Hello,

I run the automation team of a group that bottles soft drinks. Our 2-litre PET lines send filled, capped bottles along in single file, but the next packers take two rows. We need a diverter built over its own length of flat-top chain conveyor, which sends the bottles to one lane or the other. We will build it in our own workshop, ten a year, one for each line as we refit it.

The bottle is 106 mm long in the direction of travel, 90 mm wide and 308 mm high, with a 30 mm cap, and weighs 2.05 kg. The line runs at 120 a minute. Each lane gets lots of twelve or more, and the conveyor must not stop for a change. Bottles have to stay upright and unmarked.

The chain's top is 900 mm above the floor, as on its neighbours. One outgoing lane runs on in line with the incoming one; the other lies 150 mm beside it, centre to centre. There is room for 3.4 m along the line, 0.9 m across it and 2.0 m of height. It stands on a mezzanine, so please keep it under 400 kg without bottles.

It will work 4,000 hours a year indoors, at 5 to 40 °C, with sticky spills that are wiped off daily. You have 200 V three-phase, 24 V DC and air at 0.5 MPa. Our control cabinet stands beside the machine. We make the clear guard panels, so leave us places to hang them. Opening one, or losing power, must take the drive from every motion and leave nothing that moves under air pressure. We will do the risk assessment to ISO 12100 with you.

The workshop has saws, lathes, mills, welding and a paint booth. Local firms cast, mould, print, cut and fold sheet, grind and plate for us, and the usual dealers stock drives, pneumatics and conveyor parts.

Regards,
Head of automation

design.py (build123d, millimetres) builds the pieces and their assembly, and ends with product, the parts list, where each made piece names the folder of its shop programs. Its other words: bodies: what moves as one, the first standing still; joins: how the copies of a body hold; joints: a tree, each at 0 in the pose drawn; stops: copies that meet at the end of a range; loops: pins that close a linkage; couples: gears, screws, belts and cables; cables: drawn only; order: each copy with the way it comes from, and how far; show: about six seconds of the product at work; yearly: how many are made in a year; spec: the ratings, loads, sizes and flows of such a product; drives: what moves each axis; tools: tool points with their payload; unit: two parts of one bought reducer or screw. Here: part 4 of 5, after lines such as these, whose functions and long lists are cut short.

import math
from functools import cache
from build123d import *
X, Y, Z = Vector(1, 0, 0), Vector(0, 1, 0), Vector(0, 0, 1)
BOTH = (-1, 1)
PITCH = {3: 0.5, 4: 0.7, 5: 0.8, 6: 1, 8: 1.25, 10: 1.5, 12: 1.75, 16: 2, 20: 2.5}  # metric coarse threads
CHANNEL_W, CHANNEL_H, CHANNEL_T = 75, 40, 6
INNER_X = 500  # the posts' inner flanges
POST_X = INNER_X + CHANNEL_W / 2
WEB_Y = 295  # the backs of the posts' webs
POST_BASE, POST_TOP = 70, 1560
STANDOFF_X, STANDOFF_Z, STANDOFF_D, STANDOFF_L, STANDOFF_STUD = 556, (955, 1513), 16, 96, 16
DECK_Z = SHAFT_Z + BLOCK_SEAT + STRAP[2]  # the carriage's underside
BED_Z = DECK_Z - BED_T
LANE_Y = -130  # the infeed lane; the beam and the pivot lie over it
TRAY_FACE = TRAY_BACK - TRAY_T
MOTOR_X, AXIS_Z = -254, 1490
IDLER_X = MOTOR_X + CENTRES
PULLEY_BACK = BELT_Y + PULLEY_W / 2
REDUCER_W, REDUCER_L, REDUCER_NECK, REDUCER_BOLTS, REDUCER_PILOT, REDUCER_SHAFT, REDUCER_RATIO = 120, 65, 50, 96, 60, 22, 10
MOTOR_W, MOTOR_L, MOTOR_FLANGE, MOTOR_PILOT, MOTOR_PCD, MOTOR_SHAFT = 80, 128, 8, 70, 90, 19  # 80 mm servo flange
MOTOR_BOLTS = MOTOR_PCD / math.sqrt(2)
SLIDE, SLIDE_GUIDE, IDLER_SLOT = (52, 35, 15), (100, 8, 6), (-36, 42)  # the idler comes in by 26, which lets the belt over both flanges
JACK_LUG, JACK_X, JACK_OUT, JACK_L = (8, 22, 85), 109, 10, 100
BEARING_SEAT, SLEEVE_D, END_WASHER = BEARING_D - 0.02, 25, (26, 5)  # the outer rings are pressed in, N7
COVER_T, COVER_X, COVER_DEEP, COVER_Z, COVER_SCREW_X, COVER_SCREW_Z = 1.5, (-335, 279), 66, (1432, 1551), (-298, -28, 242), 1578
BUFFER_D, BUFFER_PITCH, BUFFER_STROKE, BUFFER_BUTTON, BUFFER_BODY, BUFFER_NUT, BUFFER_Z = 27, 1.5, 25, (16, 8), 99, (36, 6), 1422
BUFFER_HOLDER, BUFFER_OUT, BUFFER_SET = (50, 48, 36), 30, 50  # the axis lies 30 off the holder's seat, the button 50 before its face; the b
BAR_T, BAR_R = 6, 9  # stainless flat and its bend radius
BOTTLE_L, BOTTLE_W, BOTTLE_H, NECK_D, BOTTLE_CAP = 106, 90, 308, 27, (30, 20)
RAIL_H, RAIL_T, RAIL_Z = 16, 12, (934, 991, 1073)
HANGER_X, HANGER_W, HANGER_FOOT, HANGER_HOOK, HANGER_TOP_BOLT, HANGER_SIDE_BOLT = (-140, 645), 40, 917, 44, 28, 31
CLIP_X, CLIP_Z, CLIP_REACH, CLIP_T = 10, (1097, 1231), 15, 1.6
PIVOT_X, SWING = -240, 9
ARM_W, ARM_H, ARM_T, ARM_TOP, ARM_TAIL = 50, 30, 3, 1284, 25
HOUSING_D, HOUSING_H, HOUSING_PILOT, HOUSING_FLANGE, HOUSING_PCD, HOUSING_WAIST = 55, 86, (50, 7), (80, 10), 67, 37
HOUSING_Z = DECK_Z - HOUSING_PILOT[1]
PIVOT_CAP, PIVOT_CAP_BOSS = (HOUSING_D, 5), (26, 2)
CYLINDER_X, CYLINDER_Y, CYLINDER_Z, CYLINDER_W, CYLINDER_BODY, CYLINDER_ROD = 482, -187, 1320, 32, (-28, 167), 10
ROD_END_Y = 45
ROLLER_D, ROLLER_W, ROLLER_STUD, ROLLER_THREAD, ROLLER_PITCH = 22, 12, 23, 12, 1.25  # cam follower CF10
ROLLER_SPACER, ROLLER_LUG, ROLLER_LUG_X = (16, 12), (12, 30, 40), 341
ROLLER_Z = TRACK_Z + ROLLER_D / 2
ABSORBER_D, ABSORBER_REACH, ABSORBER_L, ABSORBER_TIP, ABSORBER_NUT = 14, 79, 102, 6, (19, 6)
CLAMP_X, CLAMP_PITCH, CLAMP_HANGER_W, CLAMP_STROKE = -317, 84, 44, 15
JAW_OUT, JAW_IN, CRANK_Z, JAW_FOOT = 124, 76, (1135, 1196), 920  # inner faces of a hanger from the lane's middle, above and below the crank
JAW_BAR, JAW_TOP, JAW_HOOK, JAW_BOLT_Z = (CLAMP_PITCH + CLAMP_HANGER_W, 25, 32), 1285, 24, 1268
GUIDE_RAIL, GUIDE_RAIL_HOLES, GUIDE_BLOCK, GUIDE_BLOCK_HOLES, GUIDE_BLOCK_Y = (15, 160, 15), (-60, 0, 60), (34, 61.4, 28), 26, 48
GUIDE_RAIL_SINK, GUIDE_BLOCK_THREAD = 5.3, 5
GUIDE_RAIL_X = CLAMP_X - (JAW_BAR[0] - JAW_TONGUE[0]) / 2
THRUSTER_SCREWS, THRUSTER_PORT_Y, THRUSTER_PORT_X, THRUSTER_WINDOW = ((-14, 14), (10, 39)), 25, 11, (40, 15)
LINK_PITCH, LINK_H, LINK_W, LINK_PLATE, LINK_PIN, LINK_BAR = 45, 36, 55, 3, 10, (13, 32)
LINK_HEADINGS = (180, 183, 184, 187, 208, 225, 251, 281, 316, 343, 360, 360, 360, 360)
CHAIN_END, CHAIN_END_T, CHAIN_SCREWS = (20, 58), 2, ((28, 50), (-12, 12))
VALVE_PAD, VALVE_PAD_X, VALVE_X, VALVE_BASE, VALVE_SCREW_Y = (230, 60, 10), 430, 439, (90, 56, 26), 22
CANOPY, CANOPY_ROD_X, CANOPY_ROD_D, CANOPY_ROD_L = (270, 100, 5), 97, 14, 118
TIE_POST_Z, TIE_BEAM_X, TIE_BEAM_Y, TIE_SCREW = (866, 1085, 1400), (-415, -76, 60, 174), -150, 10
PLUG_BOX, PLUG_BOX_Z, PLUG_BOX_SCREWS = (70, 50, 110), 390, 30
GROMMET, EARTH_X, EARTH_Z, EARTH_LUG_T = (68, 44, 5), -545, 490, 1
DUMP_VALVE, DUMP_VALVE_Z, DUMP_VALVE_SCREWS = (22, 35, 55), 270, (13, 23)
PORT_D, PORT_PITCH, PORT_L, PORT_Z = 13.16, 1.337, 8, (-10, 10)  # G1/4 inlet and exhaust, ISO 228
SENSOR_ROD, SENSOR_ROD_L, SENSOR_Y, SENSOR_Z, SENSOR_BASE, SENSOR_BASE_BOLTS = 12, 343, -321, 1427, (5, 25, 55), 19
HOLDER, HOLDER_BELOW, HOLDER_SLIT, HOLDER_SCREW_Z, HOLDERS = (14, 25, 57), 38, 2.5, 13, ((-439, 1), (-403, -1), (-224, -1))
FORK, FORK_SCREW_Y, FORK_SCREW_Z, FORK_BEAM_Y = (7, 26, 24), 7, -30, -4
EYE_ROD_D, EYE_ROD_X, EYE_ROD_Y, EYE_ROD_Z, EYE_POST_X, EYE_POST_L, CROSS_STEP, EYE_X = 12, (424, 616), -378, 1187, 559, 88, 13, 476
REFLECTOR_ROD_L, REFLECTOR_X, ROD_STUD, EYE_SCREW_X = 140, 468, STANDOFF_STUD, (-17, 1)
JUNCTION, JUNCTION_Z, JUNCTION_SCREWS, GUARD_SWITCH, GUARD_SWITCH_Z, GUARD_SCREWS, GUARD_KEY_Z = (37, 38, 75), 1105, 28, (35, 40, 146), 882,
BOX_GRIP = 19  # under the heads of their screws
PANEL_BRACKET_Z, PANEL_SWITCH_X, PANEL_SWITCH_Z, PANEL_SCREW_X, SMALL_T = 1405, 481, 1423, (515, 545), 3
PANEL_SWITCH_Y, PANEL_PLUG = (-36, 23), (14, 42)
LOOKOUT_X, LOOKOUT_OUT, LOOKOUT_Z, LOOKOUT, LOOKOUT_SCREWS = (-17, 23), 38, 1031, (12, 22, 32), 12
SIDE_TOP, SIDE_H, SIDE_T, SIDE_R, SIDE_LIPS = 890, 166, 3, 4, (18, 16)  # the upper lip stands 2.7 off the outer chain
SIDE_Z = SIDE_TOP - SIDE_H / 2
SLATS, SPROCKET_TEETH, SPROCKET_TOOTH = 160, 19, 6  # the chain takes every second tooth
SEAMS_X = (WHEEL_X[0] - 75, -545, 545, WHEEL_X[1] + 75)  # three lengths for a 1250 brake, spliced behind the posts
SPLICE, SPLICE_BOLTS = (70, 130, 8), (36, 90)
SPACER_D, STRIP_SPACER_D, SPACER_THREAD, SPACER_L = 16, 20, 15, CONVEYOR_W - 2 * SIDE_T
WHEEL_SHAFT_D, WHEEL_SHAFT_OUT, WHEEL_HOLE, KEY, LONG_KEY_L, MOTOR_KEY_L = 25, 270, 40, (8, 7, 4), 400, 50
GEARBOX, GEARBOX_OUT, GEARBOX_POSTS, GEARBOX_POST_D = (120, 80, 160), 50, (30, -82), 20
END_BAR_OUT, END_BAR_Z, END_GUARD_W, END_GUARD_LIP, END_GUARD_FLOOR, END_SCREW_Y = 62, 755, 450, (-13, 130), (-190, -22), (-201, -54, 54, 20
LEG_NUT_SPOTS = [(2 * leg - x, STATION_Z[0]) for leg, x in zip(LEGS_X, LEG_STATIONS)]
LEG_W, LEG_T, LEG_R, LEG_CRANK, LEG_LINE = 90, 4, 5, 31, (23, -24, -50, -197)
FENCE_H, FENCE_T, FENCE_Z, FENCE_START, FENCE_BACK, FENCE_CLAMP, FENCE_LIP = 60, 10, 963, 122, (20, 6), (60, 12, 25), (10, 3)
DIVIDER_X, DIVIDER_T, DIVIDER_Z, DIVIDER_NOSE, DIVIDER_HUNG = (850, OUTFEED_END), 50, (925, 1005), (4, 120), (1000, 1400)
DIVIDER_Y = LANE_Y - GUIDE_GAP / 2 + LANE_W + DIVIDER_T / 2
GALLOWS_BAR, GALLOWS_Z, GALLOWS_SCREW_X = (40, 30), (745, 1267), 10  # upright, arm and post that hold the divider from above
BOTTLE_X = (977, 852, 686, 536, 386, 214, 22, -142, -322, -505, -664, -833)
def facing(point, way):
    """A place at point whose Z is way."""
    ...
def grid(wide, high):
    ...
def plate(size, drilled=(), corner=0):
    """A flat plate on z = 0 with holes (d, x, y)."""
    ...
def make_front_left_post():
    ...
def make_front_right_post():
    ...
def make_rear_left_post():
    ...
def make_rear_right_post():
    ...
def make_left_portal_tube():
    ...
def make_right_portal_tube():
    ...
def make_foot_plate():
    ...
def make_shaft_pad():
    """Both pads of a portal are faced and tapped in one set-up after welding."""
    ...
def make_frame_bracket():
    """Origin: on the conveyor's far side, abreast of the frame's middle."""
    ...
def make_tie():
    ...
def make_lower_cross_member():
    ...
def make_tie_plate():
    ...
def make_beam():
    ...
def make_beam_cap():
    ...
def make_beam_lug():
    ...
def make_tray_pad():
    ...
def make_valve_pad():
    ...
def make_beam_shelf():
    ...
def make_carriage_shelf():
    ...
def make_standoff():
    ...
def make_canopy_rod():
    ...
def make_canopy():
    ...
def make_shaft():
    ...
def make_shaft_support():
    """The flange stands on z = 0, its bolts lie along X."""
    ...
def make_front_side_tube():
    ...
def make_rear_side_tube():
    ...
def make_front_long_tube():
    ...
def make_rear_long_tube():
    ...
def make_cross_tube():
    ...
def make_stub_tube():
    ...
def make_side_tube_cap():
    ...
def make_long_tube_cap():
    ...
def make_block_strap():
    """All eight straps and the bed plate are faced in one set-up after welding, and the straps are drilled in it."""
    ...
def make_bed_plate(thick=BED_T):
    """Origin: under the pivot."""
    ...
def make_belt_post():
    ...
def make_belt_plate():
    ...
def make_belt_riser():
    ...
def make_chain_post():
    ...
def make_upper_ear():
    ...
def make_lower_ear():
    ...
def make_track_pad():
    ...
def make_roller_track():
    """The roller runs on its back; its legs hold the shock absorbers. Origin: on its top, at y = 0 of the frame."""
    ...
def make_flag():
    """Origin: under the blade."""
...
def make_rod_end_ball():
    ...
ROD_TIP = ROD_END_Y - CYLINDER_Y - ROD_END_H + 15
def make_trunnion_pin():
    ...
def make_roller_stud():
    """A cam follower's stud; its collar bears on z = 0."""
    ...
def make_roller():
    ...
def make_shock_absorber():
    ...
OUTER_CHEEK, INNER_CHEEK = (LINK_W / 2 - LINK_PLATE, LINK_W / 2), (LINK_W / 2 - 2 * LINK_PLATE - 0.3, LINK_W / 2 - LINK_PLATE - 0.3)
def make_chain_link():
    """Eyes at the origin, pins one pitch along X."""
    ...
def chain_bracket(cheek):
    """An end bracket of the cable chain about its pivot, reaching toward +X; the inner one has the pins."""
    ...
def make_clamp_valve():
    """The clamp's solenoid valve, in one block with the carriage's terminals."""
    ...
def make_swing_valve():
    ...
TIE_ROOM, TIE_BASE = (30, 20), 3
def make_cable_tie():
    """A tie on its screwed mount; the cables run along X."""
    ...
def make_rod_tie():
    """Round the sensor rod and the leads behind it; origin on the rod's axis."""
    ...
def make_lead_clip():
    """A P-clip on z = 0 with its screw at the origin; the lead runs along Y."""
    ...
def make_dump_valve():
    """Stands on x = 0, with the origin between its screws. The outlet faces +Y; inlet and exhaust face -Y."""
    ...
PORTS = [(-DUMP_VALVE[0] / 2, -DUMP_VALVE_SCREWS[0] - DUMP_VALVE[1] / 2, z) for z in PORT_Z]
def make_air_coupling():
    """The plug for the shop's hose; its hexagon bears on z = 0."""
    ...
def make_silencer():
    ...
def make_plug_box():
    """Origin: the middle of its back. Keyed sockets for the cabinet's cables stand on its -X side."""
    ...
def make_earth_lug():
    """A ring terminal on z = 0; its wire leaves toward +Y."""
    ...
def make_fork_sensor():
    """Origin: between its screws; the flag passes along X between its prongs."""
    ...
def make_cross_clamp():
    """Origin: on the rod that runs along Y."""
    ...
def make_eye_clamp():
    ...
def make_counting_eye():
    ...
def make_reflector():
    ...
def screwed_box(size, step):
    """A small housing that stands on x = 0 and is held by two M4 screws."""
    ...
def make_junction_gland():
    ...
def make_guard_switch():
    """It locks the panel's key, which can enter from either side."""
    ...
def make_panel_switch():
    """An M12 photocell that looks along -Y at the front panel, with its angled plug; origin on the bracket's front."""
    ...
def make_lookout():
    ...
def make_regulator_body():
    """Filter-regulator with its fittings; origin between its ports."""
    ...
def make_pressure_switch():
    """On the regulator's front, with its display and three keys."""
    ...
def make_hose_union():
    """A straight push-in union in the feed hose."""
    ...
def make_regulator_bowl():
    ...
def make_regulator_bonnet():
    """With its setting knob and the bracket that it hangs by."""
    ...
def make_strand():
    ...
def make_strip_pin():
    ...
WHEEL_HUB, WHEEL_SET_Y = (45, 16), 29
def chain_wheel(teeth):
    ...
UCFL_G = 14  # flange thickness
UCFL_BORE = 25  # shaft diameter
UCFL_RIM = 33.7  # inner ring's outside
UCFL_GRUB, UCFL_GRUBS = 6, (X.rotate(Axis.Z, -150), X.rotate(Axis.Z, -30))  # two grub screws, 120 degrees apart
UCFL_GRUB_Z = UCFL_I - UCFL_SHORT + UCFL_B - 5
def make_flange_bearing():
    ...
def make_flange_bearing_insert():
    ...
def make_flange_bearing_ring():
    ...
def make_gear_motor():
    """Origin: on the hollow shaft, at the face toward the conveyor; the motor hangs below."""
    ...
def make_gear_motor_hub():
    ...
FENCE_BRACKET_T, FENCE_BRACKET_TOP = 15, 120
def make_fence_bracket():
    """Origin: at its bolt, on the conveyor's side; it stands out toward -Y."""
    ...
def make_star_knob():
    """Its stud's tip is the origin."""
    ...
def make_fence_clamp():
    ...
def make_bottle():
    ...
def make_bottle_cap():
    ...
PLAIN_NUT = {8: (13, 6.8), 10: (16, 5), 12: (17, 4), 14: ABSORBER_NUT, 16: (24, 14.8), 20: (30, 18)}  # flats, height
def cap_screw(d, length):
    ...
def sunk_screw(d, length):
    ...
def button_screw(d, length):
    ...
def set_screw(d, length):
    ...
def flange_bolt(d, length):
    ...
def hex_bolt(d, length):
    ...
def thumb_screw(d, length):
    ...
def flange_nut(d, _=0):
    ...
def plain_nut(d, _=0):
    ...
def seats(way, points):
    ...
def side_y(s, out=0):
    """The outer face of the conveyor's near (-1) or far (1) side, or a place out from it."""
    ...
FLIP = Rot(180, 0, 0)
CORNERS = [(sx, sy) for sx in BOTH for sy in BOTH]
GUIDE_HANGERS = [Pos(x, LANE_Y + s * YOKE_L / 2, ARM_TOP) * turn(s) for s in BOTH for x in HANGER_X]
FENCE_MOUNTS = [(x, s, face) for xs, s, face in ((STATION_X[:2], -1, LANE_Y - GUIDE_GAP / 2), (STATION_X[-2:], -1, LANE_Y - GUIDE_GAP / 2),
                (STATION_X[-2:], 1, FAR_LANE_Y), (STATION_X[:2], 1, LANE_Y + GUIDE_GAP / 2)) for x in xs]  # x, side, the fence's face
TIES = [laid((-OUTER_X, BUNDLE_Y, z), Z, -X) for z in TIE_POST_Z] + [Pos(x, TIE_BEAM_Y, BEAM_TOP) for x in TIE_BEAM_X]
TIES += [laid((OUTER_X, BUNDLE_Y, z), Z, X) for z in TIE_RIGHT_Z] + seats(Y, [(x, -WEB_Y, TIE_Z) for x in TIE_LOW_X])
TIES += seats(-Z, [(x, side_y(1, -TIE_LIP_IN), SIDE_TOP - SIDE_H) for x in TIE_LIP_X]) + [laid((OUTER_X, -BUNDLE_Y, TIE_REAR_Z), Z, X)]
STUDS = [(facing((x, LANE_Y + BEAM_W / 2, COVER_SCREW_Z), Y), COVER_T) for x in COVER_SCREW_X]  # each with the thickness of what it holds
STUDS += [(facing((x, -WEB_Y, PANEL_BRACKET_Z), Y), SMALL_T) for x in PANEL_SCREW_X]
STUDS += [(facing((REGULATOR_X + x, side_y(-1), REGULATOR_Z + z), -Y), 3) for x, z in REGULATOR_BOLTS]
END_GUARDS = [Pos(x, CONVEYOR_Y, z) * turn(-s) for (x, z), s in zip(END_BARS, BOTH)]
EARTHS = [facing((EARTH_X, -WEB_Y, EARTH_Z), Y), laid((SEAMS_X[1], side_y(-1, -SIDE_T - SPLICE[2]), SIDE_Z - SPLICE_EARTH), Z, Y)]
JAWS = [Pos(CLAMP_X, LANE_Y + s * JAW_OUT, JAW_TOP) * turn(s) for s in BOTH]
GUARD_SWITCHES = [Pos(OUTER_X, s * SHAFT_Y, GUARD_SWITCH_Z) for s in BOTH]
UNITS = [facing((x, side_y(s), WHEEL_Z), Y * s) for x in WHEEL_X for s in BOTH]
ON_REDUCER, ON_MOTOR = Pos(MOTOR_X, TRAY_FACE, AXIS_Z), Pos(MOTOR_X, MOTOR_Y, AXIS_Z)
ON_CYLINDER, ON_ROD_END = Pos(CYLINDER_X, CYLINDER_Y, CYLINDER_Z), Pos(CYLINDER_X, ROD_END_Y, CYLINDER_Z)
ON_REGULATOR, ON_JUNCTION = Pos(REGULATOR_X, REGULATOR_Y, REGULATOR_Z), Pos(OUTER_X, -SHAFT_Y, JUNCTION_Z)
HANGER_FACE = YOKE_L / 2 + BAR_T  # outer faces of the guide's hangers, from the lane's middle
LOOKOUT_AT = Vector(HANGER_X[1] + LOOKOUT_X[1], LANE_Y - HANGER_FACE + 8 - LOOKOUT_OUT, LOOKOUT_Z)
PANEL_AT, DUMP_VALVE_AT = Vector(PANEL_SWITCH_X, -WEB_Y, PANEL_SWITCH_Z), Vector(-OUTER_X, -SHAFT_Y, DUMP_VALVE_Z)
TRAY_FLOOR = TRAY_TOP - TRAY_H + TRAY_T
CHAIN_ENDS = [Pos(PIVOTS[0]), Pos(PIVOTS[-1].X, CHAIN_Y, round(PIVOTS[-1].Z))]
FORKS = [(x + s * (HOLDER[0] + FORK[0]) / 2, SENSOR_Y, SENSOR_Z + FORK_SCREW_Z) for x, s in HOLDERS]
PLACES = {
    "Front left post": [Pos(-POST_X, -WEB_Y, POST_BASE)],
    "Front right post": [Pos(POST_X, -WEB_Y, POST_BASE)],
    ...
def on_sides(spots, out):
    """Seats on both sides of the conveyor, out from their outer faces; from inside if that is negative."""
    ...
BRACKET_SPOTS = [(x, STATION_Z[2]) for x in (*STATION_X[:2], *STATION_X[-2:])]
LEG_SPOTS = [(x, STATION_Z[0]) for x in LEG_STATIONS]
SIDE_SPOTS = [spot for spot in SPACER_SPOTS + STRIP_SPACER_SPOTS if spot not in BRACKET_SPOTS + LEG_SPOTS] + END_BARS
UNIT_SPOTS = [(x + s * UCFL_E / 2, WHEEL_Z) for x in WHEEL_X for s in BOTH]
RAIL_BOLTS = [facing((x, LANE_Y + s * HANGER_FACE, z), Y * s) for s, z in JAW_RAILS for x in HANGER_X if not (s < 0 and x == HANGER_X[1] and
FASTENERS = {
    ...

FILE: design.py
    "Motor screw": (cap_screw, 6, 20, [ON_MOTOR * facing((x, -MOTOR_FLANGE, z), -Y) for x, z in grid(MOTOR_BOLTS, MOTOR_BOLTS)]),
    "Pulley screw": (cap_screw, 8, 20, seats(Y, [(x, PULLEY_BACK + END_WASHER[1], AXIS_Z) for x in (MOTOR_X, IDLER_X)])),
    "Axle nut": (plain_nut, 20, 0, seats(-Y, [(IDLER_X, TRAY_FACE - SLIDE[2], AXIS_Z)])),
    "Jack screw": (hex_bolt, 8, JACK_L, seats(-X, [(IDLER_X - SLIDE[0] / 2 - JACK_L, TRAY_FACE - JACK_OUT, AXIS_Z)])),
    "Jack nut": (plain_nut, 8, 0, seats(-X, [(JACK_X - JACK_LUG[0] / 2, TRAY_FACE - JACK_OUT, AXIS_Z)])),
    "Housing screw": (cap_screw, 6, 20, [Pos(PIVOT_X, LANE_Y, DECK_Z + HOUSING_FLANGE[1]) * Rot(0, 0, 45 + 90 * k) * Pos(HOUSING_PCD / 2, 0, 0) for k in range(4)]),
    "Pivot bolt": (flange_bolt, 8, 20, [Pos(PIVOT_X, LANE_Y, HOUSING_Z + HOUSING_H + PIVOT_CAP_BOSS[1] + PIVOT_CAP[1]), facing((PIVOT_X, LANE_Y, ARM_TOP - ARM_H - END_WASHER[1]), -Z)]),
    "Rod nut": (plain_nut, 10, 0, seats(-Y, [(CYLINDER_X, ROD_END_Y - ROD_END_H, CYLINDER_Z)])),
    "Rod end bolt": (hex_bolt, 10, 45, [ON_ROD_END * Pos(0, 0, ROD_END_B / 2)]),
    "Hanger bolt": (flange_bolt, 8, 16, [at * seat for at in GUIDE_HANGERS for seat in (Pos(0, HANGER_TOP_BOLT, BAR_T), facing((0, -BAR_T, -HANGER_SIDE_BOLT), -Y))]),
    "Rail bolt": (flange_bolt, 8, 16, RAIL_BOLTS),
    "Lookout bolt": (flange_bolt, 8, 20, seats(-Y, [(HANGER_X[1], LANE_Y - HANGER_FACE - SMALL_T, z) for z in RAIL_Z[1:]])),
    "Lookout screw": (cap_screw, 3, 16, seats(X, [LOOKOUT_AT + (LOOKOUT[0], 0, s * LOOKOUT_SCREWS) for s in BOTH])),
    "Clip screw": (button_screw, 4, 6, [at * Pos(0, 0, CLIP_T) for at in PLACES["Lead clip"]]),
    "Guide rail screw": (cap_screw, 4, 16, seats(-Z, [(GUIDE_RAIL_X, LANE_Y + y, BED_Z - GUIDE_RAIL[2] + GUIDE_RAIL_SINK) for y in GUIDE_RAIL_HOLES])),
    "Tongue screw": (cap_screw, 4, 16, [at * facing((x, y, JAW_TOP - JAW_BAR[2] - BED_Z), -Z) for at in PLACES["Jaw guide block"] for x, y in grid(GUIDE_BLOCK_HOLES, GUIDE_BLOCK_HOLES)]),
    "Thruster screw": (cap_screw, 5, 20, [Pos(CLAMP_X + x, LANE_Y + s * y, DECK_Z) for s in BOTH for x in THRUSTER_SCREWS[0] for y in THRUSTER_SCREWS[1]]),
    "Jaw screw": (cap_screw, 6, 35, [at * facing((0, 0, JAW_BOLT_Z - JAW_TOP), -Y) for at in JAWS]),
    "Hook bolt": (flange_bolt, 8, 20, [at * facing((0, -BAR_T, JAW_BOLT_Z - JAW_TOP), -Y) for at in PLACES["Clamp hanger"]]),
    "Jaw bolt": (flange_bolt, 8, 25, [facing((CLAMP_X + sx * CLAMP_PITCH / 2, LANE_Y + s * (JAW_IN + BAR_T), z), Y * s) for s, sx in CORNERS for z in RAIL_Z]),
    "Chain screw": (cap_screw, 5, 12, [at * Pos(x, y, CHAIN_END_T - LINK_H / 2) for at in CHAIN_ENDS for x in CHAIN_SCREWS[0] for y in CHAIN_SCREWS[1]]),
    "Tie screw": (sunk_screw, 3, 8, [at * Pos(TIE_SCREW, 0, TIE_BASE) for at in TIES]),
    "Plug box screw": (cap_screw, 5, 12, seats(-Y, [(-POST_X, -WEB_Y - CHANNEL_T, PLUG_BOX_Z + s * PLUG_BOX_SCREWS) for s in BOTH])),
    "Dump valve screw": (cap_screw, 4, 30, seats(-X, [DUMP_VALVE_AT + (-DUMP_VALVE[0], 0, s * DUMP_VALVE_SCREWS[1]) for s in BOTH])),
    "Earth screw": (cap_screw, 5, 8, [at * Pos(0, 0, EARTH_LUG_T) for at in EARTHS]),
    "Stud nut": (flange_nut, 6, 0, [at * Pos(0, 0, thick) for at, thick in STUDS]),
    "End guard screw": (button_screw, 5, 12, [at * facing((SPACER_D / 2 + COVER_T, y, 0), X) for at in END_GUARDS for y in END_SCREW_Y]),
    "Sensor base screw": (cap_screw, 6, 12, seats(X, [(SENSOR_BASE[0] - INNER_X, SENSOR_Y, SENSOR_Z + s * SENSOR_BASE_BOLTS) for s in BOTH])),
    "Holder screw": (cap_screw, 4, 25, seats(-Y, [(x, SENSOR_Y - HOLDER[1] / 2, SENSOR_Z + HOLDER_SCREW_Z) for x, _ in HOLDERS])),
    "Fork screw": (cap_screw, 3, 12, [facing((x + s * FORK[0] / 2, y + k * FORK_SCREW_Y, z), X * s) for (x, y, z), (_, s) in zip(FORKS, HOLDERS) for k in BOTH]),
    "Box screw": (cap_screw, 4, 25, [at * facing((BOX_GRIP, 0, s * step), X) for at, step in zip([ON_JUNCTION, *GUARD_SWITCHES], (JUNCTION_SCREWS, GUARD_SCREWS, GUARD_SCREWS)) for s in BOTH]),
    "Panel switch nut": (plain_nut, 12, 0, [facing(PANEL_AT, -Y), facing(PANEL_AT + Y * SMALL_T, Y)]),
    "Side bolt": (flange_bolt, 10, 16, on_sides(SIDE_SPOTS, 0)),
    "Bracket bolt": (flange_bolt, 10, 30, on_sides(BRACKET_SPOTS, FENCE_BRACKET_T)),
    "Leg bolt": (flange_bolt, 10, 20, on_sides(LEG_SPOTS + LEG_NUT_SPOTS, LEG_T)),
    "Leg nut": (flange_nut, 10, 0, on_sides(LEG_NUT_SPOTS, -SIDE_T)),
    "Splice bolt": (flange_bolt, 8, 12, on_sides([(seam + x, SIDE_Z + z) for seam in SEAMS_X[1:3] for x, z in grid(*SPLICE_BOLTS)], 0)),
    "Bearing bolt": (flange_bolt, 12, 30, on_sides(UNIT_SPOTS, UCFL_G)),
    "Bearing grub screw": (set_screw, UCFL_GRUB, 6, [at * facing(way * (UCFL_BORE / 2 + 6) + Z * UCFL_GRUB_Z, way) for at in UNITS for way in UCFL_GRUBS]),
    "Bearing nut": (flange_nut, 12, 0, on_sides(UNIT_SPOTS, -SIDE_T)),
    "Gearbox bolt": (flange_bolt, 10, 70, [at * Pos(0, 0, -SIDE_T) * FLIP for at in PLACES["Gearbox post"]]),
    "Fence screw": (sunk_screw, 6, 40, [facing((x, face, FENCE_Z), Y * -s) for x, s, face in FENCE_MOUNTS]),
    "Divider bolt": (flange_bolt, 10, 100, seats(-Z, [(x, DIVIDER_Y, DIVIDER_Z[0]) for x in DIVIDER_HUNG])),
    "Upright bolt": (flange_bolt, 8, 45, seats(-Y, [(x, side_y(-1, GALLOWS_BAR[1]), z) for x, z in UPRIGHT_SPOTS])),
    "Upright nut": (flange_nut, 8, 0, seats(Y, [(x, side_y(-1, -SIDE_T), z) for x, z in UPRIGHT_SPOTS])),
    "Divider arm screw": (cap_screw, 6, 45, [at * Pos(s * GALLOWS_SCREW_X, 0, GALLOWS_BAR[1]) for at in PLACES["Divider post"] + PLACES["Divider upright"] for s in BOTH]),
}
PLACES.update({name: entry[3] for name, entry in FASTENERS.items()})


def placed(name, piece):
    return [place * piece for place in PLACES[name]]


def fastened(name):
    kind, d, length, _ = FASTENERS[name]
    return placed(name, kind(d, length))


if __name__ == "__main__":
    assembly = Compound(children=[
        *placed("Front left post", make_front_left_post()),  # Front left post
        *placed("Front right post", make_front_right_post()),  # Front right post
        *placed("Rear left post", make_rear_left_post()),  # Rear left post
        *placed("Rear right post", make_rear_right_post()),  # Rear right post
        *placed("Left portal tube", make_left_portal_tube()),  # Left portal tube
        *placed("Right portal tube", make_right_portal_tube()),  # Right portal tube
        *placed("Foot plate", make_foot_plate()),  # Foot plate
        *placed("Levelling foot", make_levelling_foot()),  # Levelling foot
        *placed("Frame bracket", make_frame_bracket()),  # Frame bracket
        *placed("Side weld nut", make_weld_nut()),  # Side weld nut
        *placed("Shaft pad", make_shaft_pad()),  # Shaft pad
        *placed("Weld stud", weld_stud(8, 20)),  # Weld stud
        *placed("Small stud", weld_stud(6, 12)),  # Small stud
        *placed("Weld nut", make_weld_nut()),  # Weld nut
        *placed("Tie", make_tie()),  # Tie
        *placed("Lower cross member", make_lower_cross_member()),  # Lower cross member
        *placed("Tie plate", make_tie_plate()),  # Tie plate
        *placed("Beam", make_beam()),  # Beam
        *placed("Beam cap", make_beam_cap()),  # Beam cap
        *placed("Beam lug", make_beam_lug()),  # Beam lug
        *placed("Tray pad", make_tray_pad()),  # Tray pad
        *placed("Valve pad", make_valve_pad()),  # Valve pad
        *placed("Beam shelf", make_beam_shelf()),  # Beam shelf
        *placed("Standoff", make_standoff()),  # Standoff
        *placed("Guard catch", make_guard_catch()),  # Guard catch
        *placed("Canopy rod", make_canopy_rod()),  # Canopy rod
        *placed("Canopy", make_canopy()),  # Canopy
        *placed("Shaft", make_shaft()),  # Shaft
        *placed("Shaft support", make_shaft_support()),  # Shaft support
        *placed("End buffer", make_end_buffer()),  # End buffer
        *placed("Buffer holder", make_buffer_holder()),  # Buffer holder
        *placed("Buffer nut", make_buffer_nut()),  # Buffer nut
        *placed("Bush block", make_bush_block()),  # Bush block
        *placed("Front side tube", make_front_side_tube()),  # Front side tube
        *placed("Rear side tube", make_rear_side_tube()),  # Rear side tube
        *placed("Front long tube", make_front_long_tube()),  # Front long tube
        *placed("Rear long tube", make_rear_long_tube()),  # Rear long tube
        *placed("Cross tube", make_cross_tube()),  # Cross tube

        *placed("Stub tube", make_stub_tube()),  # Stub tube
        *placed("Side tube cap", make_side_tube_cap()),  # Side tube cap
        *placed("Long tube cap", make_long_tube_cap()),  # Long tube cap
        *placed("Block strap", make_block_strap()),  # Block strap
        *placed("Bed plate", make_bed_plate()),  # Bed plate
        *placed("Belt post", make_belt_post()),  # Belt post
        *placed("Belt plate", make_belt_plate()),  # Belt plate
        *placed("Belt riser", make_belt_riser()),  # Belt riser
        *placed("Belt grip", make_belt_grip()),  # Belt grip
        *placed("Chain post", make_chain_post()),  # Chain post
        *placed("Carriage shelf", make_carriage_shelf()),  # Carriage shelf
        *placed("Upper ear", make_upper_ear()),  # Upper ear
        *placed("Lower ear", make_lower_ear()),  # Lower ear
        *placed("Roller track", make_roller_track()),  # Roller track
        *placed("Track pad", make_track_pad()),  # Track pad
        *placed("Shock absorber", make_shock_absorber()),  # Shock absorber
        *placed("Flag", make_flag()),  # Flag
        *placed("Clamp valve", make_clamp_valve()),  # Clamp valve
        *placed("Tray", make_tray()),  # Tray
        *placed("Tray rib", make_tray_rib()),  # Tray rib
        *placed("Jack lug", make_jack_lug()),  # Jack lug
        *placed("Slide guide", make_slide_guide()),  # Slide guide
        *placed("Slot plate", make_slot_plate()),  # Slot plate
        *placed("Buffer plate", make_buffer_plate()),  # Buffer plate
        *placed("Idler slide", make_idler_slide()),  # Idler slide
        *placed("Idler axle", make_idler_axle()),  # Idler axle
        *placed("Idler sleeve", make_idler_sleeve()),  # Idler sleeve
        *placed("Idler pulley", make_idler_pulley()),  # Idler pulley
        *placed("End washer", make_end_washer()),  # End washer
        *placed("Bearing outer ring", make_bearing_outer_ring()),  # Bearing outer ring
        *placed("Bearing inner ring", make_bearing_inner_ring()),  # Bearing inner ring
        *placed("Servo motor", make_servo_motor()),  # Servo motor
        *placed("Servo rotor", make_servo_rotor()),  # Servo rotor
        *placed("Reducer case", make_reducer_case()),  # Reducer case
        *placed("Reducer input", make_reducer_input()),  # Reducer input
        *placed("Reducer output", make_reducer_output()),  # Reducer output
        *placed("Pulley key", parallel_key(*PULLEY_KEY)),  # Pulley key
        *placed("Drive pulley", make_drive_pulley()),  # Drive pulley
        *placed("Belt", make_belt()),  # Belt
        *placed("Pivot housing", make_pivot_housing()),  # Pivot housing
        *placed("Pivot pin", make_pivot_pin()),  # Pivot pin
        *placed("Pivot sleeve", make_pivot_sleeve()),  # Pivot sleeve
        *placed("Pivot cap", make_pivot_cap()),  # Pivot cap
        *placed("Arm head", make_arm_head()),  # Arm head
        *placed("Arm tube", make_arm_tube()),  # Arm tube
        *placed("Yoke", make_yoke()),  # Yoke
        *placed("Roller lug", make_roller_lug()),  # Roller lug
        *placed("Roller spacer", make_roller_spacer()),  # Roller spacer
        *placed("Roller stud", make_roller_stud()),  # Roller stud
        *placed("Roller", make_roller()),  # Roller
        *placed("Rod lug", make_rod_lug()),  # Rod lug
        *placed("Rod end spacer", make_rod_end_spacer()),  # Rod end spacer
        *placed("Rod end body", make_rod_end_body()),  # Rod end body
        *placed("Rod end ball", make_rod_end_ball()),  # Rod end ball
        *placed("Swing barrel", make_swing_barrel()),  # Swing barrel
        *placed("Swing switch", make_swing_switch()),  # Swing switch
        *placed("Swing rod", make_swing_rod()),  # Swing rod
        *placed("Trunnion pin", make_trunnion_pin()),  # Trunnion pin
        *placed("Guide hanger", make_guide_hanger()),  # Guide hanger
        *placed("Outlet hanger", make_outlet_hanger()),  # Outlet hanger
        *placed("Lead clip", make_lead_clip()),  # Lead clip
        *placed("Long rail", make_long_rail()),  # Long rail
        *placed("Lookout bracket", make_lookout_bracket()),  # Lookout bracket
        *placed("Lookout", make_lookout()),  # Lookout
        *placed("Jaw guide rail", make_jaw_guide_rail()),  # Jaw guide rail
        *placed("Jaw guide block", make_jaw_guide_block()),  # Jaw guide block
        *placed("Thruster body", make_thruster_body()),  # Thruster body
        *placed("Thruster rod", make_thruster_rod()),  # Thruster rod
        *placed("Near jaw bar", make_near_jaw_bar()),  # Near jaw bar
        *placed("Far jaw bar", make_far_jaw_bar()),  # Far jaw bar
        *placed("Clamp hanger", make_clamp_hanger()),  # Clamp hanger
        *placed("Jaw spacer", make_jaw_spacer()),  # Jaw spacer
        *placed("Jaw rail", make_jaw_rail()),  # Jaw rail
        *placed("Jaw facing", make_jaw_facing()),  # Jaw facing
        *placed("Chain link", make_chain_link()),  # Chain link
        *placed("Fixed chain bracket", chain_bracket(INNER_CHEEK)),  # Fixed chain bracket
        *placed("Moving chain bracket", chain_bracket(OUTER_CHEEK)),  # Moving chain bracket
        *placed("Swing valve", make_swing_valve()),  # Swing valve
        *placed("Cable tie", make_cable_tie()),  # Cable tie
        *placed("Rod tie", make_rod_tie()),  # Rod tie
        *placed("Dump valve", make_dump_valve()),  # Dump valve
        *placed("Air coupling", make_air_coupling()),  # Air coupling
        *placed("Silencer", make_silencer()),  # Silencer
        *placed("Plug box", make_plug_box()),  # Plug box
        *placed("Cable grommet", plate(GROMMET, corner=4)),  # Cable grommet
        *placed("Earth lug", make_earth_lug()),  # Earth lug
        *placed("Belt cover", make_belt_cover()),  # Belt cover
        *placed("Sensor base", make_sensor_base()),  # Sensor base
        *placed("Sensor rod", make_sensor_rod()),  # Sensor rod
        *placed("Sensor holder", make_sensor_holder()),  # Sensor holder
        *placed("Fork sensor", make_fork_sensor()),  # Fork sensor
        *placed("Eye post", make_eye_post()),  # Eye post
        *placed("Cross clamp", make_cross_clamp()),  # Cross clamp
        *placed("Eye rod", make_eye_rod()),  # Eye rod
        *placed("Eye clamp", make_eye_clamp()),  # Eye clamp
        *placed("Counting eye", make_counting_eye()),  # Counting eye
        *placed("Reflector rod", make_reflector_rod()),  # Reflector rod
        *placed("Reflector", make_reflector()),  # Reflector
        *placed("Junction box", screwed_box(JUNCTION, JUNCTION_SCREWS)),  # Junction box
        *placed("Junction gland", make_junction_gland()),  # Junction gland
        *placed("Guard switch", make_guard_switch()),  # Guard switch
        *placed("Panel bracket", make_panel_bracket()),  # Panel bracket
        *placed("Panel switch", make_panel_switch()),  # Panel switch
        *placed("Regulator body", make_regulator_body()),  # Regulator body
        *placed("Regulator bowl", make_regulator_bowl()),  # Regulator bowl
        *placed("Pressure switch", make_pressure_switch()),  # Pressure switch
        *placed("Hose union", make_hose_union()),  # Hose union
        *placed("Regulator bonnet", make_regulator_bonnet()),  # Regulator bonnet
        *placed("Near infeed side", make_near_infeed_side()),  # Near infeed side
        *placed("Near middle side", make_near_middle_side()),  # Near middle side
        *placed("Near outfeed side", make_near_outfeed_side()),  # Near outfeed side
        *placed("Far infeed side", make_far_infeed_side()),  # Far infeed side
        *placed("Far middle side", make_far_middle_side()),  # Far middle side
        *placed("Far outfeed side", make_far_outfeed_side()),  # Far outfeed side
        *placed("Splice plate", make_splice_plate()),  # Splice plate
        *placed("Spacer", make_spacer()),  # Spacer
        *placed("Strip spacer", make_strip_spacer()),  # Strip spacer
        *placed("Bed rail", make_bed_rail()),  # Bed rail
        *placed("Guard bar", make_guard_bar()),  # Guard bar
        *placed("Wear strip", make_wear_strip()),  # Wear strip
        *placed("Strip pin", make_strip_pin()),  # Strip pin
        *placed("End guard", make_end_guard()),  # End guard
        *placed("Strand", make_strand()),  # Strand
        *placed("Return shaft", make_return_shaft()),  # Return shaft
        *placed("Drive shaft", make_drive_shaft()),  # Drive shaft
        *placed("Return wheel", chain_wheel(0)),  # Return wheel
        *placed("Sprocket", chain_wheel(SPROCKET_TEETH)),  # Sprocket
        *placed("Sprocket key", parallel_key(LONG_KEY_L, *KEY[:2])),  # Sprocket key
        *placed("Motor key", parallel_key(MOTOR_KEY_L, *KEY[:2])),  # Motor key
        *placed("Flange bearing", make_flange_bearing()),  # Flange bearing
        *placed("Flange bearing insert", make_flange_bearing_insert()),  # Flange bearing insert
        *placed("Flange bearing ring", make_flange_bearing_ring()),  # Flange bearing ring
        *placed("Gearbox post", make_gearbox_post()),  # Gearbox post
        *placed("Gear motor", make_gear_motor()),  # Gear motor
        *placed("Gear motor hub", make_gear_motor_hub()),  # Gear motor hub
        *placed("Leg bracket", make_leg_bracket()),  # Leg bracket
        *placed("Leg beam", make_leg_beam()),  # Leg beam
        *placed("Leg tube", make_leg_tube()),  # Leg tube
        *placed("Foot bar", make_foot_bar()),  # Foot bar
        *placed("Fence", make_fence()),  # Fence
        *placed("Fence back", make_fence_back()),  # Fence back
        *placed("Lead in fence", make_lead_in_fence()),  # Lead in fence
        *placed("Far fence", make_far_fence()),  # Far fence
        *placed("Short fence back", make_short_fence_back()),  # Short fence back
        *placed("Fence clamp", make_fence_clamp()),  # Fence clamp
        *placed("Fence rod", make_fence_rod()),  # Fence rod
        *placed("Long fence rod", make_long_fence_rod()),  # Long fence rod
        *placed("Fence bracket", make_fence_bracket()),  # Fence bracket
        *placed("Star knob", make_star_knob()),  # Star knob
        *placed("Divider", make_divider()),  # Divider
        *placed("Divider post", make_divider_post()),  # Divider post
        *placed("Divider upright", make_divider_upright()),  # Divider upright
        *placed("Divider arm", make_divider_arm()),  # Divider arm
        *placed("Bottle", make_bottle()),  # Bottle
        *placed("Bottle cap", make_bottle_cap()),  # Bottle cap
        *fastened("Foot nut"),  # Foot nut
        *fastened("Frame bolt"),  # Frame bolt
        *fastened("Frame nut"),  # Frame nut
        *fastened("Tie down bolt"),  # Tie down bolt
        *fastened("Post bolt"),  # Post bolt
        *fastened("Post nut"),  # Post nut
        *fastened("Beam nut"),  # Beam nut
        *fastened("Standoff nut"),  # Standoff nut
        *fastened("Guard knob"),  # Guard knob
        *fastened("Web screw"),  # Web screw
        *fastened("Catch screw"),  # Catch screw
        *fastened("Canopy screw"),  # Canopy screw
        *fastened("Support screw"),  # Support screw
        *fastened("Shaft set screw"),  # Shaft set screw
        *fastened("Block screw"),  # Block screw
        *fastened("Block nut"),  # Block nut
        *fastened("Belt screw"),  # Belt screw
        *fastened("Track bolt"),  # Track bolt
        *fastened("Absorber nut"),  # Absorber nut
        *fastened("Flag screw"),  # Flag screw
        *fastened("Tube screw"),  # Tube screw
        *fastened("Clamp valve screw"),  # Clamp valve screw
        *fastened("Swing valve screw"),  # Swing valve screw
        *fastened("Tray bolt"),  # Tray bolt
        *fastened("Reducer screw"),  # Reducer screw
        *fastened("Reducer nut"),  # Reducer nut
        *fastened("Hub screw"),  # Hub screw
        *fastened("Eye screw"),  # Eye screw
        *fastened("Wheel set screw"),  # Wheel set screw
        *fastened("Motor screw"),  # Motor screw
        *fastened("Pulley screw"),  # Pulley screw
        *fastened("Axle nut"),  # Axle nut
        *fastened("Jack screw"),  # Jack screw
        *fastened("Jack nut"),  # Jack nut
        *fastened("Housing screw"),  # Housing screw
        *fastened("Pivot bolt"),  # Pivot bolt
        *fastened("Rod nut"),  # Rod nut
        *fastened("Rod end bolt"),  # Rod end bolt
        *fastened("Hanger bolt"),  # Hanger bolt
        *fastened("Rail bolt"),  # Rail bolt
        *fastened("Lookout bolt"),  # Lookout bolt
        *fastened("Lookout screw"),  # Lookout screw
        *fastened("Clip screw"),  # Clip screw
        *fastened("Guide rail screw"),  # Guide rail screw
        *fastened("Tongue screw"),  # Tongue screw
        *fastened("Thruster screw"),  # Thruster screw
        *fastened("Jaw screw"),  # Jaw screw
        *fastened("Hook bolt"),  # Hook bolt
        *fastened("Jaw bolt"),  # Jaw bolt
        *fastened("Chain screw"),  # Chain screw
        *fastened("Tie screw"),  # Tie screw
        *fastened("Plug box screw"),  # Plug box screw
        *fastened("Dump valve screw"),  # Dump valve screw
        *fastened("Earth screw"),  # Earth screw
        *fastened("Stud nut"),  # Stud nut
        *fastened("End guard screw"),  # End guard screw
        *fastened("Sensor base screw"),  # Sensor base screw
        *fastened("Holder screw"),  # Holder screw
        *fastened("Fork screw"),  # Fork screw
        *fastened("Box screw"),  # Box screw
        *fastened("Panel switch nut"),  # Panel switch nut
        *fastened("Side bolt"),  # Side bolt
        *fastened("Bracket bolt"),  # Bracket bolt
        *fastened("Leg bolt"),  # Leg bolt
        *fastened("Leg nut"),  # Leg nut
        *fastened("Splice bolt"),  # Splice bolt
        *fastened("Bearing bolt"),  # Bearing bolt
        *fastened("Bearing nut"),  # Bearing nut
        *fastened("Bearing grub screw"),  # Bearing grub screw
        *fastened("Gearbox bolt"),  # Gearbox bolt
        *fastened("Fence screw"),  # Fence screw
        *fastened("Divider bolt"),  # Divider bolt
        *fastened("Upright bolt"),  # Upright bolt
        *fastened("Upright nut"),  # Upright nut
        *fastened("Divider arm screw"),  # Divider arm screw
    ])


# ---------------------------------------------------------------- the product
def every(*names):
    return [f"{name}-{k + 1}" for name in names for k in range(len(PLACES[name]))]


def some(name, *numbers):
    return [f"{name}-{k}" for k in numbers]


def thread(male, d, start, end, pitch=None):
    return {"male": male, "d": d, "pitch": pitch or PITCH[d], "from": list(start), "to": list(end)}


def tapped(d, starts, way, depth):
    return [thread(False, d, p, Vector(p) + Vector(way) * depth) for p in starts]


def made(material, finish, *names):
    return {name: {"folder": name.lower().replace(" ", "_"), "material": material, "finish": finish} for name in names}


def bought(what, material, finish, grams, **more):
    return {"bought": what, "material": material, "finish": finish, "grams": grams, **more}


def fastener(kind, d, length, _):
    steel = {"material": "stainless steel 304", "finish": "stainless steel"}
    standard = {cap_screw: "ISO4762", sunk_screw: "ISO10642", button_screw: "ISO7380", set_screw: "ISO4026", hex_bolt: "ISO4017"}
    if kind in standard:
        return {"bought": f"{standard[kind]} M{d}x{length}", "finish": "stainless steel"}
    if kind in (flange_bolt, thumb_screw):
        what = f"hex flange bolt M{d} x {length}, A2 stainless, DIN 6921" if kind is flange_bolt else f"knurled thumb screw M{d} x {length}, low, head 30 x 6"
        return {"bought": what, **steel, "threads": [thread(True, d, (0, 0, 0), (0, 0, -length))]}
    if kind is flange_nut:
        return {"bought": f"serrated flange nut M{d}, A2 stainless, DIN 6923", **steel, "threads": tapped(d, ORIGIN, Z, d)}
    if d in FINE:
        return {"bought": f"lock nut M{d} x {FINE[d]}", **steel, "threads": [thread(False, d, (0, 0, 0), (0, 0, PLAIN_NUT[d][1]), FINE[d])]}
    return {"bought": f"{'ISO4035' if d == 10 else 'ISO4032'} M{d}", "finish": "stainless steel"}


FINE = {12: 1, 14: 1.5}
CREAM, STAINLESS, ALLOY = "#dcd9c8 paint", "stainless steel 304", "aluminium 6061-T6"
SERVO = "AC servo motor 200 V 750 W, 2.4 N m, 3000 rpm, 80 mm flange, with encoder"
REDUCER = "planetary reducer 10:1, 120 mm flange, 90 N m"
SWING_CYLINDER = "air cylinder 25 x 125, trunnion mount, with flow controls and two piston switches"
THRUSTER_NAME = "air cylinder 25 x 15, square body, with flow controls and piston switch"
GEAR_MOTOR = "hollow-shaft gear motor 200 V 400 W, 60 rpm, 55 N m"
CABLE_CHAIN = "cable chain, pitch 45, 36 x 55, 14 links with end brackets"
REGULATOR = "filter-regulator 1/4 with backflow, 0.05 to 0.85 MPa, with digital pressure switch 24 V and bracket"
FLANGE_UNIT = "two-bolt flange ball bearing unit, size 205, shaft 25, locked by grub screws"
FOLLOWER = "sealed cam follower 22 x 12, stud M10 x 1.25"
JUNCTION_NAME = "sensor junction box 24 V with cable gland"
PLUG_BOX_NAME = "connector box with four keyed sockets, 250 V 16 A, and a membrane grommet"
BOTTLE = "2-litre PET bottle, filled and capped"

PIECES = {
    **made("mild steel S235", CREAM, "Front left post", "Front right post", "Rear left post", "Rear right post", "Left portal tube", "Right portal tube", "Foot plate", "Shaft pad",
           "Tie", "Lower cross member", "Tie plate", "Beam", "Beam cap", "Beam lug", "Tray pad", "Valve pad", "Beam shelf", "Front side tube", "Rear side tube", "Front long tube",
           "Rear long tube", "Cross tube", "Stub tube", "Side tube cap", "Long tube cap", "Block strap", "Bed plate", "Belt post", "Belt plate", "Chain post", "Carriage shelf",
           "Upper ear", "Lower ear", "Track pad"),
    **made(STAINLESS, "brushed stainless steel", "Standoff", "Canopy rod", "Roller track", "Flag", "Belt cover", "Tray", "Tray rib", "Jack lug", "Slide guide", "Idler slide", "Idler axle", "Idler sleeve",
           "End washer", "Pivot pin", "Pivot sleeve", "Pivot cap", "Arm head", "Arm tube", "Yoke", "Roller lug", "Rod lug", "Rod end spacer", "Guide hanger", "Long rail", "Lookout bracket",
           "Clamp hanger", "Jaw rail", "Sensor base", "Sensor rod", "Eye post", "Eye rod", "Reflector rod", "Panel bracket", "Splice plate", "Spacer", "Strip spacer", "Return shaft",
           "Drive shaft", "Gearbox post", "Leg bracket", "Leg beam", "Leg tube", "Foot bar", "Fence back", "Fence rod", "Long fence rod", "Short fence back",
           "Slot plate", "Buffer plate", "Roller spacer", "End guard", "Guard bar", "Bed rail", "Frame bracket", "Buffer holder", "Outlet hanger"),
    **made(STAINLESS, "polished stainless steel", *[f"{side} {part} side" for side in ("Near", "Far") for part in ("infeed", "middle", "outfeed")]),
    **made("hardened shaft steel", "hard chrome", "Shaft"),
    **made("steel C45", "nickel", "Shaft support"),
    **made(ALLOY, "anodised aluminium", "Pivot housing", "Near jaw bar", "Far jaw bar", "Belt riser", "Sensor holder", "Divider post", "Divider upright", "Divider arm"),
    **made("acetal (POM)", "white plastic", "Fence", "Lead in fence", "Far fence", "Divider"),
    **made("acetal (POM)", "black plastic", "Jaw spacer"),
    **made("HDPE", "white plastic", "Wear strip"),
    **made("rubber NBR", "grey rubber", "Jaw facing"),
    **made("acrylic", "clear", "Canopy"),
    "Levelling foot": bought("bolt-down levelling foot M16 x 100, base 80 with anchor lug and rubber sole, 800 kg", "steel", "stainless steel", 360, threads=[thread(True, 16, (0, 0, 29), (0, 0, 129))]),
    "Weld stud": bought("weld stud M8 x 20, ISO 13918 PT, steel 4.8", "mild steel S235", "zinc steel", 7, threads=[thread(True, 8, (0, 0, 2), (0, 0, 20))]),
    "Small stud": bought("weld stud M6 x 12, ISO 13918 PT, A2 stainless", STAINLESS, "stainless steel", 2.7, threads=[thread(True, 6, (0, 0, 1), (0, 0, 12))]),
    "Weld nut": bought("hexagon weld nut M8, DIN 929, plain steel", "mild steel S235", CREAM, 5.5, threads=tapped(8, ORIGIN, Z, 6.5)),
    "Side weld nut": bought("hexagon weld nut M8, DIN 929, A2 stainless", STAINLESS, "stainless steel", 5.5, threads=tapped(8, ORIGIN, Z, 6.5)),
    "Guard catch": bought("pot magnet 24 x 16 x 6 for a guard panel", "steel", "nickel", 16),
    "End buffer": bought("shock absorber M27 x 1.5, stroke 25, 147 J", "steel", "nickel", 360, threads=[
        thread(True, BUFFER_D, Z * (BUFFER_BUTTON[1] + BUFFER_STROKE), Z * (BUFFER_BUTTON[1] + BUFFER_STROKE + BUFFER_BODY - 5), BUFFER_PITCH)]),
    "Buffer nut": bought("lock nut M27 x 1.5", "steel", "nickel", 26, threads=[thread(False, BUFFER_D, (0, 0, 0), Z * BUFFER_NUT[1], BUFFER_PITCH)]),
    "Bush block": bought("sealed linear bush pillow block for a 30 mm shaft, counterbored, 1570 N", "aluminium", "aluminium", 735),
    "Belt grip": bought("toothed clamp plate for HTD 8M belt, 25 wide", "aluminium", "aluminium", 100),
    "Shock absorber": bought("shock absorber M14 x 1.5, stroke 12, 20 J, with a dead stop", "steel", "nickel", 90, threads=[thread(True, 14, (0, 0, 12), (0, 0, ABSORBER_L), FINE[14])]),
    "Clamp valve": bought("5/2 solenoid valve 24 V 1 W on a terminal manifold", "PBT", "#8d8c86 plastic", 320),
    "Swing valve": bought("5/2 double solenoid valve 24 V 2 W on a sub-plate", "aluminium", "#aaa9a0 paint", 560),
    "Dump valve": bought("3/2 solenoid valve 24 V 3 W, G1/4, normally closed", "aluminium", "aluminium", 200, threads=[thread(False, PORT_D, p, Vector(p) + Y * (PORT_L + 3), PORT_PITCH) for p in PORTS]),
    **{name: bought(what, "brass", "nickel", grams, threads=[thread(True, PORT_D, (0, 0, 0), (0, 0, -PORT_L), PORT_PITCH)])
       for name, what, grams in (("Air coupling", "quick coupling plug, 7.2 bore, G1/4", 20), ("Silencer", "sintered silencer G1/4", 15))},
    "Idler pulley": bought("idler pulley HTD 8M, 30 teeth, 25 mm belt, seats for two 6004", "aluminium", "aluminium", 290),
    "Drive pulley": bought("timing pulley HTD 8M, 30 teeth, 25 mm belt, bore 22, keyway", "aluminium", "aluminium", 360),
    "Belt": bought("timing belt round-tooth 8 mm, 25 wide, endless, 1120 long, 140 teeth", "rubber", "black rubber", 135, flexible=True),
    "Bearing outer ring": {"bought": "BEARING 6004"},
    "Bearing inner ring": {"bought": "BEARING 6004"},
    "Servo motor": bought(SERVO, "steel", "black paint", 2000),
    "Servo rotor": bought(SERVO, "steel", "bright steel", 800),
    "Reducer case": bought(REDUCER, "aluminium", "#8e8f8c paint", 3600, threads=tapped(6, [(x, -REDUCER_L - REDUCER_NECK, z) for x, z in grid(MOTOR_BOLTS, MOTOR_BOLTS)], Y, 16)),
    "Reducer input": bought(REDUCER, "steel", "bright steel", 450, threads=tapped(4, [(-1, *HUB_SCREW[1:])], -X, 12)),
    "Reducer output": bought(REDUCER, "steel", "bright steel", 1400, threads=tapped(8, [(0, PULLEY_BACK - TRAY_FACE - 1, 0)], -Y, 19)),
    "Pulley key": bought("parallel key DIN6885 A 6 x 6 x 25, steel C45", "steel C45", "bright steel", 7),
    "Sprocket key": bought("key steel 8 x 7, stainless, 400 long, ends rounded", STAINLESS, "bright steel", 175),
    "Motor key": bought("parallel key DIN6885 A 8 x 7 x 50, steel C45", "steel C45", "bright steel", 21),
    "Roller stud": bought(FOLLOWER, "bearing steel", "bright steel", 24, threads=[thread(True, 10, (0, 0, ROLLER_THREAD - ROLLER_STUD), (0, 0, -ROLLER_STUD), ROLLER_PITCH)]),
    "Roller": bought(FOLLOWER, "bearing steel", "bright steel", 22),
    "Rod end body": bought("female rod end M10, right-hand, bore 10, 14 kN", "steel", "zinc steel", 55, threads=tapped(10, [(0, 0, -ROD_END_H)], Z, ROD_END_TL)),
    "Rod end ball": bought("female rod end M10, right-hand, bore 10, 14 kN", "bearing steel", "chrome", 17),
    "Swing barrel": bought(SWING_CYLINDER, "aluminium", "aluminium", 330, threads=[t for s in BOTH for t in tapped(6, [(0, 0, s * (CYLINDER_W / 2 + 0.5))], Z * -s, 11)]),
    "Swing switch": bought(SWING_CYLINDER, "steel", "zinc steel", 50),
    "Swing rod": bought(SWING_CYLINDER, "steel", "chrome", 130, threads=[thread(True, 10, (0, ROD_TIP - 21, 0), (0, ROD_TIP, 0))]),
    "Trunnion pin": bought("trunnion pin 10, M6, for an air cylinder of 25 bore", "steel", "nickel", 11, threads=[thread(True, 6, (0, 0, -7), (0, 0, -16))]),
    "Jaw guide rail": bought("profile guide rail size 15, 160 long, stainless", "stainless steel 420", "bright steel", 230),
    "Jaw guide block": bought("sealed guide block for a size 15 profile rail, 11 kN, 100 N m", "stainless steel 420", "bright steel", 180,
                              threads=tapped(4, [(x, y, -GUIDE_BLOCK[2]) for x, y in grid(GUIDE_BLOCK_HOLES, GUIDE_BLOCK_HOLES)], Z, GUIDE_BLOCK_THREAD)),
    "Thruster body": bought(THRUSTER_NAME, "aluminium", "aluminium", 240, threads=tapped(5, [(x, -y, 0) for x in THRUSTER_SCREWS[0] for y in THRUSTER_SCREWS[1]], -Z, 12)),
    "Thruster rod": bought(THRUSTER_NAME, "steel", "chrome", 70, threads=tapped(6, [(0, JAW_BAR[1] - JAW_OUT, THRUSTER_AXIS)], Y, 12)),
    "Lookout": bought("diffuse photocell 24 V, 12 x 22 x 32", "PBT", "light grey plastic", 20),
    "Chain link": bought(CABLE_CHAIN, "PA6-GF30", "black plastic", 32),
    "Fixed chain bracket": bought(CABLE_CHAIN, "steel", "zinc steel", 90),
    "Moving chain bracket": bought(CABLE_CHAIN, "steel", "zinc steel", 90),
    "Cable tie": bought("cable tie on a screwed mount", "PA6", "black plastic", 3),
    "Rod tie": bought("cable tie 100 x 2.5", "PA6", "black plastic", 0.3),
    "Lead clip": bought("P-clip for a 4 mm lead", "PA6", "black plastic", 0.6),
    "Plug box": bought(PLUG_BOX_NAME, "aluminium", "light grey paint", 520, threads=tapped(5, [(0, 0, s * PLUG_BOX_SCREWS) for s in BOTH], Y, 10)),
    "Cable grommet": bought(PLUG_BOX_NAME, "rubber EPDM", "black rubber", 17),
    "Earth lug": bought("earth ring terminal M5, serrated, for 2.5 mm2", "copper", "tin", 1.5),
    "Fork sensor": bought("fork photo sensor 24 V, slot 5", "PBT", "black plastic", 6),
    "Cross clamp": bought("cross clamp for two 12 mm rods", "aluminium", "aluminium", 28),
    "Eye clamp": bought("sensor clamp for a 12 mm rod", "PA6-GF30", "black plastic", 30, threads=tapped(3, [(x, 0, 12) for x in EYE_SCREW_X], -Z, 5.5)),
    "Counting eye": bought("retro-reflective photocell 24 V for clear bottles", "PBT", "white plastic", 14),
    "Reflector": bought("reflector 48 x 58 with rod clamp", "acrylic", "dark grey plastic", 35),
    "Junction box": bought(JUNCTION_NAME, "PBT", "#a9a7a2 plastic", 110),
    "Junction gland": bought(JUNCTION_NAME, "PA6", "black plastic", 8),
    "Guard switch": bought("key-operated guard switch, locked by a spring, released by a 24 V coil or a tool, two positive-break contacts", "PBT", "black plastic", 400),
    "Panel switch": bought("diffuse photocell M12, 24 V, 100 mm range, with angled plug", "brass", "black plastic", 30, threads=[thread(True, 12, *[Y * y for y in PANEL_SWITCH_Y], FINE[12])]),
    "Regulator body": bought(REGULATOR, "aluminium", "#d8d8d0 paint", 260),
    "Pressure switch": bought(REGULATOR, "PBT", "#e4e6dc plastic", 25),
    "Hose union": bought("straight push-in union for 10 mm hose", "PBT", "light grey plastic", 9),
    "Regulator bowl": bought(REGULATOR, "PC", "#9fb5a5 plastic", 60),
    "Regulator bonnet": bought(REGULATOR, "acetal", "black plastic", 150),
    "Strand": bought(f"flat-top chain, 82.6 wide, pitch 38.1, {SLATS} links", "acetal", "#3f93a8 plastic", 5030),
    "Strip pin": bought("slotted spring pin 3 x 16, ISO 8752, A2 stainless", STAINLESS, "stainless steel", 0.6),
    "Return wheel": bought("idler wheel for flat-top chain, bore 25", "PA6", "black plastic", 330, threads=tapped(8, [(WHEEL_HUB[0] / 2, WHEEL_SET_Y, 0)], -X, 10)),
    "Sprocket": bought("flat-top chain drive wheel, 19 teeth, bore 25, keyway", "PA6", "black plastic", 360, threads=tapped(8, [(WHEEL_HUB[0] / 2, WHEEL_SET_Y, 0)], -X, 10)),
    "Flange bearing": bought(FLANGE_UNIT, "cast iron", "green paint", 430),
    "Flange bearing insert": bought(FLANGE_UNIT, "bearing steel 100Cr6", "bright steel", 105),
    "Flange bearing ring": bought(FLANGE_UNIT, "bearing steel 100Cr6", "bright steel", 86, threads=[
        thread(False, UCFL_GRUB, way * UCFL_BORE / 2 + Z * UCFL_GRUB_Z, way * UCFL_RIM / 2 + Z * UCFL_GRUB_Z) for way in UCFL_GRUBS]),
    "Gear motor": bought(GEAR_MOTOR, "aluminium", "#8e8f8c paint", 10500, threads=tapped(10, [(s * GEARBOX_POSTS[0], 0, GEARBOX_POSTS[1]) for s in BOTH], Y, 20)),
    "Gear motor hub": bought(GEAR_MOTOR, "steel", "bright steel", 900),
    "Fence clamp": bought("guide rail clamp 60 x 25", "PA6-GF30", "black plastic", 22),
    "Fence bracket": bought("guide rail bracket for a 12 mm rod", "PA6-GF30", "black plastic", 190, threads=tapped(8, [(0, -20, FENCE_BRACKET_TOP)], -Z, 12)),
    "Star knob": bought("star knob 44 with stud M8 x 16", "PA6", "black plastic", 30, threads=[thread(True, 8, (0, 0, 0), (0, 0, 16))]),
    "Bottle": bought(BOTTLE, "PET", "clear", 2047, prop=True),
    "Bottle cap": bought(BOTTLE, "PP", "white plastic", 3, prop=True),
    **{name: fastener(*entry) for name, entry in FASTENERS.items()},
}

# Threads by which made pieces screw into each other.
for name, stud in (("Standoff", STANDOFF_STUD), ("Canopy rod", VALVE_PAD[2] - 0.5), ("Eye post", ROD_STUD), ("Reflector rod", ROD_STUD)):
    PIECES[name]["threads"] = [thread(True, 8, (0, 0, -2), (0, 0, -stud))]
for name, (sx, sy) in zip(("Front left post", "Rear left post", "Front right post", "Rear right post"), CORNERS):
    spots = [(STANDOFF_X, STANDOFF_Z[0])] + [(EYE_POST_X, EYE_ROD_Z - CROSS_STEP)] * (sx > sy)
    PIECES[name]["threads"] = tapped(8, [(sx * (x - POST_X), 0, z - POST_BASE) for x, z in spots], Y * sy, CHANNEL_T)
PIECES["Rear right post"]["threads"] += tapped(8, [(-CHANNEL_W / 2, CHANNEL_H / 2, EYE_ROD_Z - POST_BASE)], X, CHANNEL_T)
PIECES["Jack lug"]["threads"] = tapped(8, [(JACK_OUT, AXIS_Z - TRAY_FLOOR, 0)], Z, JACK_LUG[0])
PIECES["Buffer holder"]["threads"] = [thread(False, BUFFER_D, (0, 0, 0), Z * BUFFER_HOLDER[0], BUFFER_PITCH)]
PIECES["Roller lug"]["threads"] = [thread(False, 10, (0, ROLLER_Z - ARM_TOP - ROLLER_LUG[2] / 2, 0), (0, ROLLER_Z - ARM_TOP - ROLLER_LUG[2] / 2, ROLLER_LUG[0]), ROLLER_PITCH)]
PIECES["Valve pad"]["threads"] = tapped(8, [(s * CANOPY_ROD_X, 0, 0) for s in BOTH], Z, VALVE_PAD[2])

CARRIAGE_WELDMENT = every("Front side tube", "Rear side tube", "Front long tube", "Rear long tube", "Cross tube", "Stub tube", "Side tube cap", "Long tube cap", "Block strap", "Bed plate",
                          "Belt post", "Belt plate", "Chain post", "Carriage shelf", "Upper ear", "Lower ear", "Track pad")

LINKS = [f"link {k + 1}" for k in range(len(LINK_HEADINGS))]
BOTTLES = [f"bottle {k + 1}" for k in range(len(BOTTLE_X))]
RUN_OUT = {body: SEAMS_X[-1] - x + (len(BOTTLES) - k) * 2 * BOTTLE_L for k, (body, x) in enumerate(zip(BOTTLES, BOTTLE_X))}  # one after the other, on to the next machine
HELD = 9


def jaw(k):
    """The copies of the near (0) or far (1) jaw."""
    counts = (("Jaw guide block", 1), ("Thruster rod", 1), ("Tongue screw", 4), ("Jaw screw", 1), ("Clamp hanger", 2), ("Hook bolt", 2), ("Jaw spacer", 6), ("Jaw rail", 3), ("Jaw facing", 3), ("Jaw bolt", 6))
    return {"Jaw bar": [every("Near jaw bar", "Far jaw bar")[k]], **{name: some(name, *range(k * n + 1, k * n + n + 1)) for name, n in counts}}


BODIES = {
    "frame": [],
    "carriage": CARRIAGE_WELDMENT + some("Bearing outer ring", 3, 4) + every(
        "Bush block", "Block screw", "Block nut", "Belt riser", "Belt grip", "Belt screw", "Roller track", "Track bolt", "Shock absorber", "Absorber nut", "Flag", "Flag screw", "Tube screw", "Clamp valve",
        "Clamp valve screw", "Pivot housing", "Housing screw", "Jaw guide rail", "Guide rail screw", "Thruster body", "Thruster screw", "Moving chain bracket") + some("Chain screw", 5, 6, 7, 8),
    "near jaw": sum(jaw(0).values(), []),
    "far jaw": sum(jaw(1).values(), []),
    "guide": ["End washer-3"] + some("Bearing inner ring", 3, 4) + every(
        "Pivot pin", "Pivot sleeve", "Pivot cap", "Pivot bolt", "Arm head", "Arm tube", "Yoke", "Roller lug", "Roller spacer", "Roller stud", "Rod lug", "Rod end spacer", "Rod end ball",
        "Rod end bolt", "Guide hanger", "Outlet hanger", "Hanger bolt", "Long rail", "Rail bolt", "Lookout bracket", "Lookout bolt", "Lookout", "Lookout screw", "Lead clip", "Clip screw"),
    "roller": ["Roller-1"],
    "swing barrel": every("Swing barrel", "Swing switch", "Trunnion pin"),
    "swing rod": every("Swing rod", "Rod nut", "Rod end body"),
    "drive pulley": every("Reducer output", "Pulley key", "Drive pulley") + ["End washer-1", "Pulley screw-1"],
    "rotor": every("Servo rotor", "Reducer input", "Hub screw"),
    "idler": ["Idler pulley-1"] + some("Bearing outer ring", 1, 2),
    "conveyor drive": every("Drive shaft", "Sprocket", "Sprocket key", "Motor key", "Gear motor hub") + some("Flange bearing ring", 3, 4) + some("Bearing grub screw", 5, 6, 7, 8) + some("Wheel set screw", *range(6, 11)),
    "conveyor return": every("Return shaft", "Return wheel") + some("Flange bearing ring", 1, 2) + some("Bearing grub screw", 1, 2, 3, 4) + some("Wheel set screw", *range(1, 6)),
    **{body: [f"Chain link-{k + 1}"] for k, body in enumerate(LINKS)},
    **{body: [f"Bottle-{k + 1}", f"Bottle cap-{k + 1}"] for k, body in enumerate(BOTTLES)},
}


def joined(how, first, others):
    return [[first, other, how] for other in others]


def paired(how, firsts, seconds):
    return [[a, b, how] for a, b in zip(firsts, seconds)]


POSTS = ["Front left post-1", "Rear left post-1", "Front right post-1", "Rear right post-1"]
PORTAL_TUBES = ["Left portal tube-1", "Right portal tube-1"]
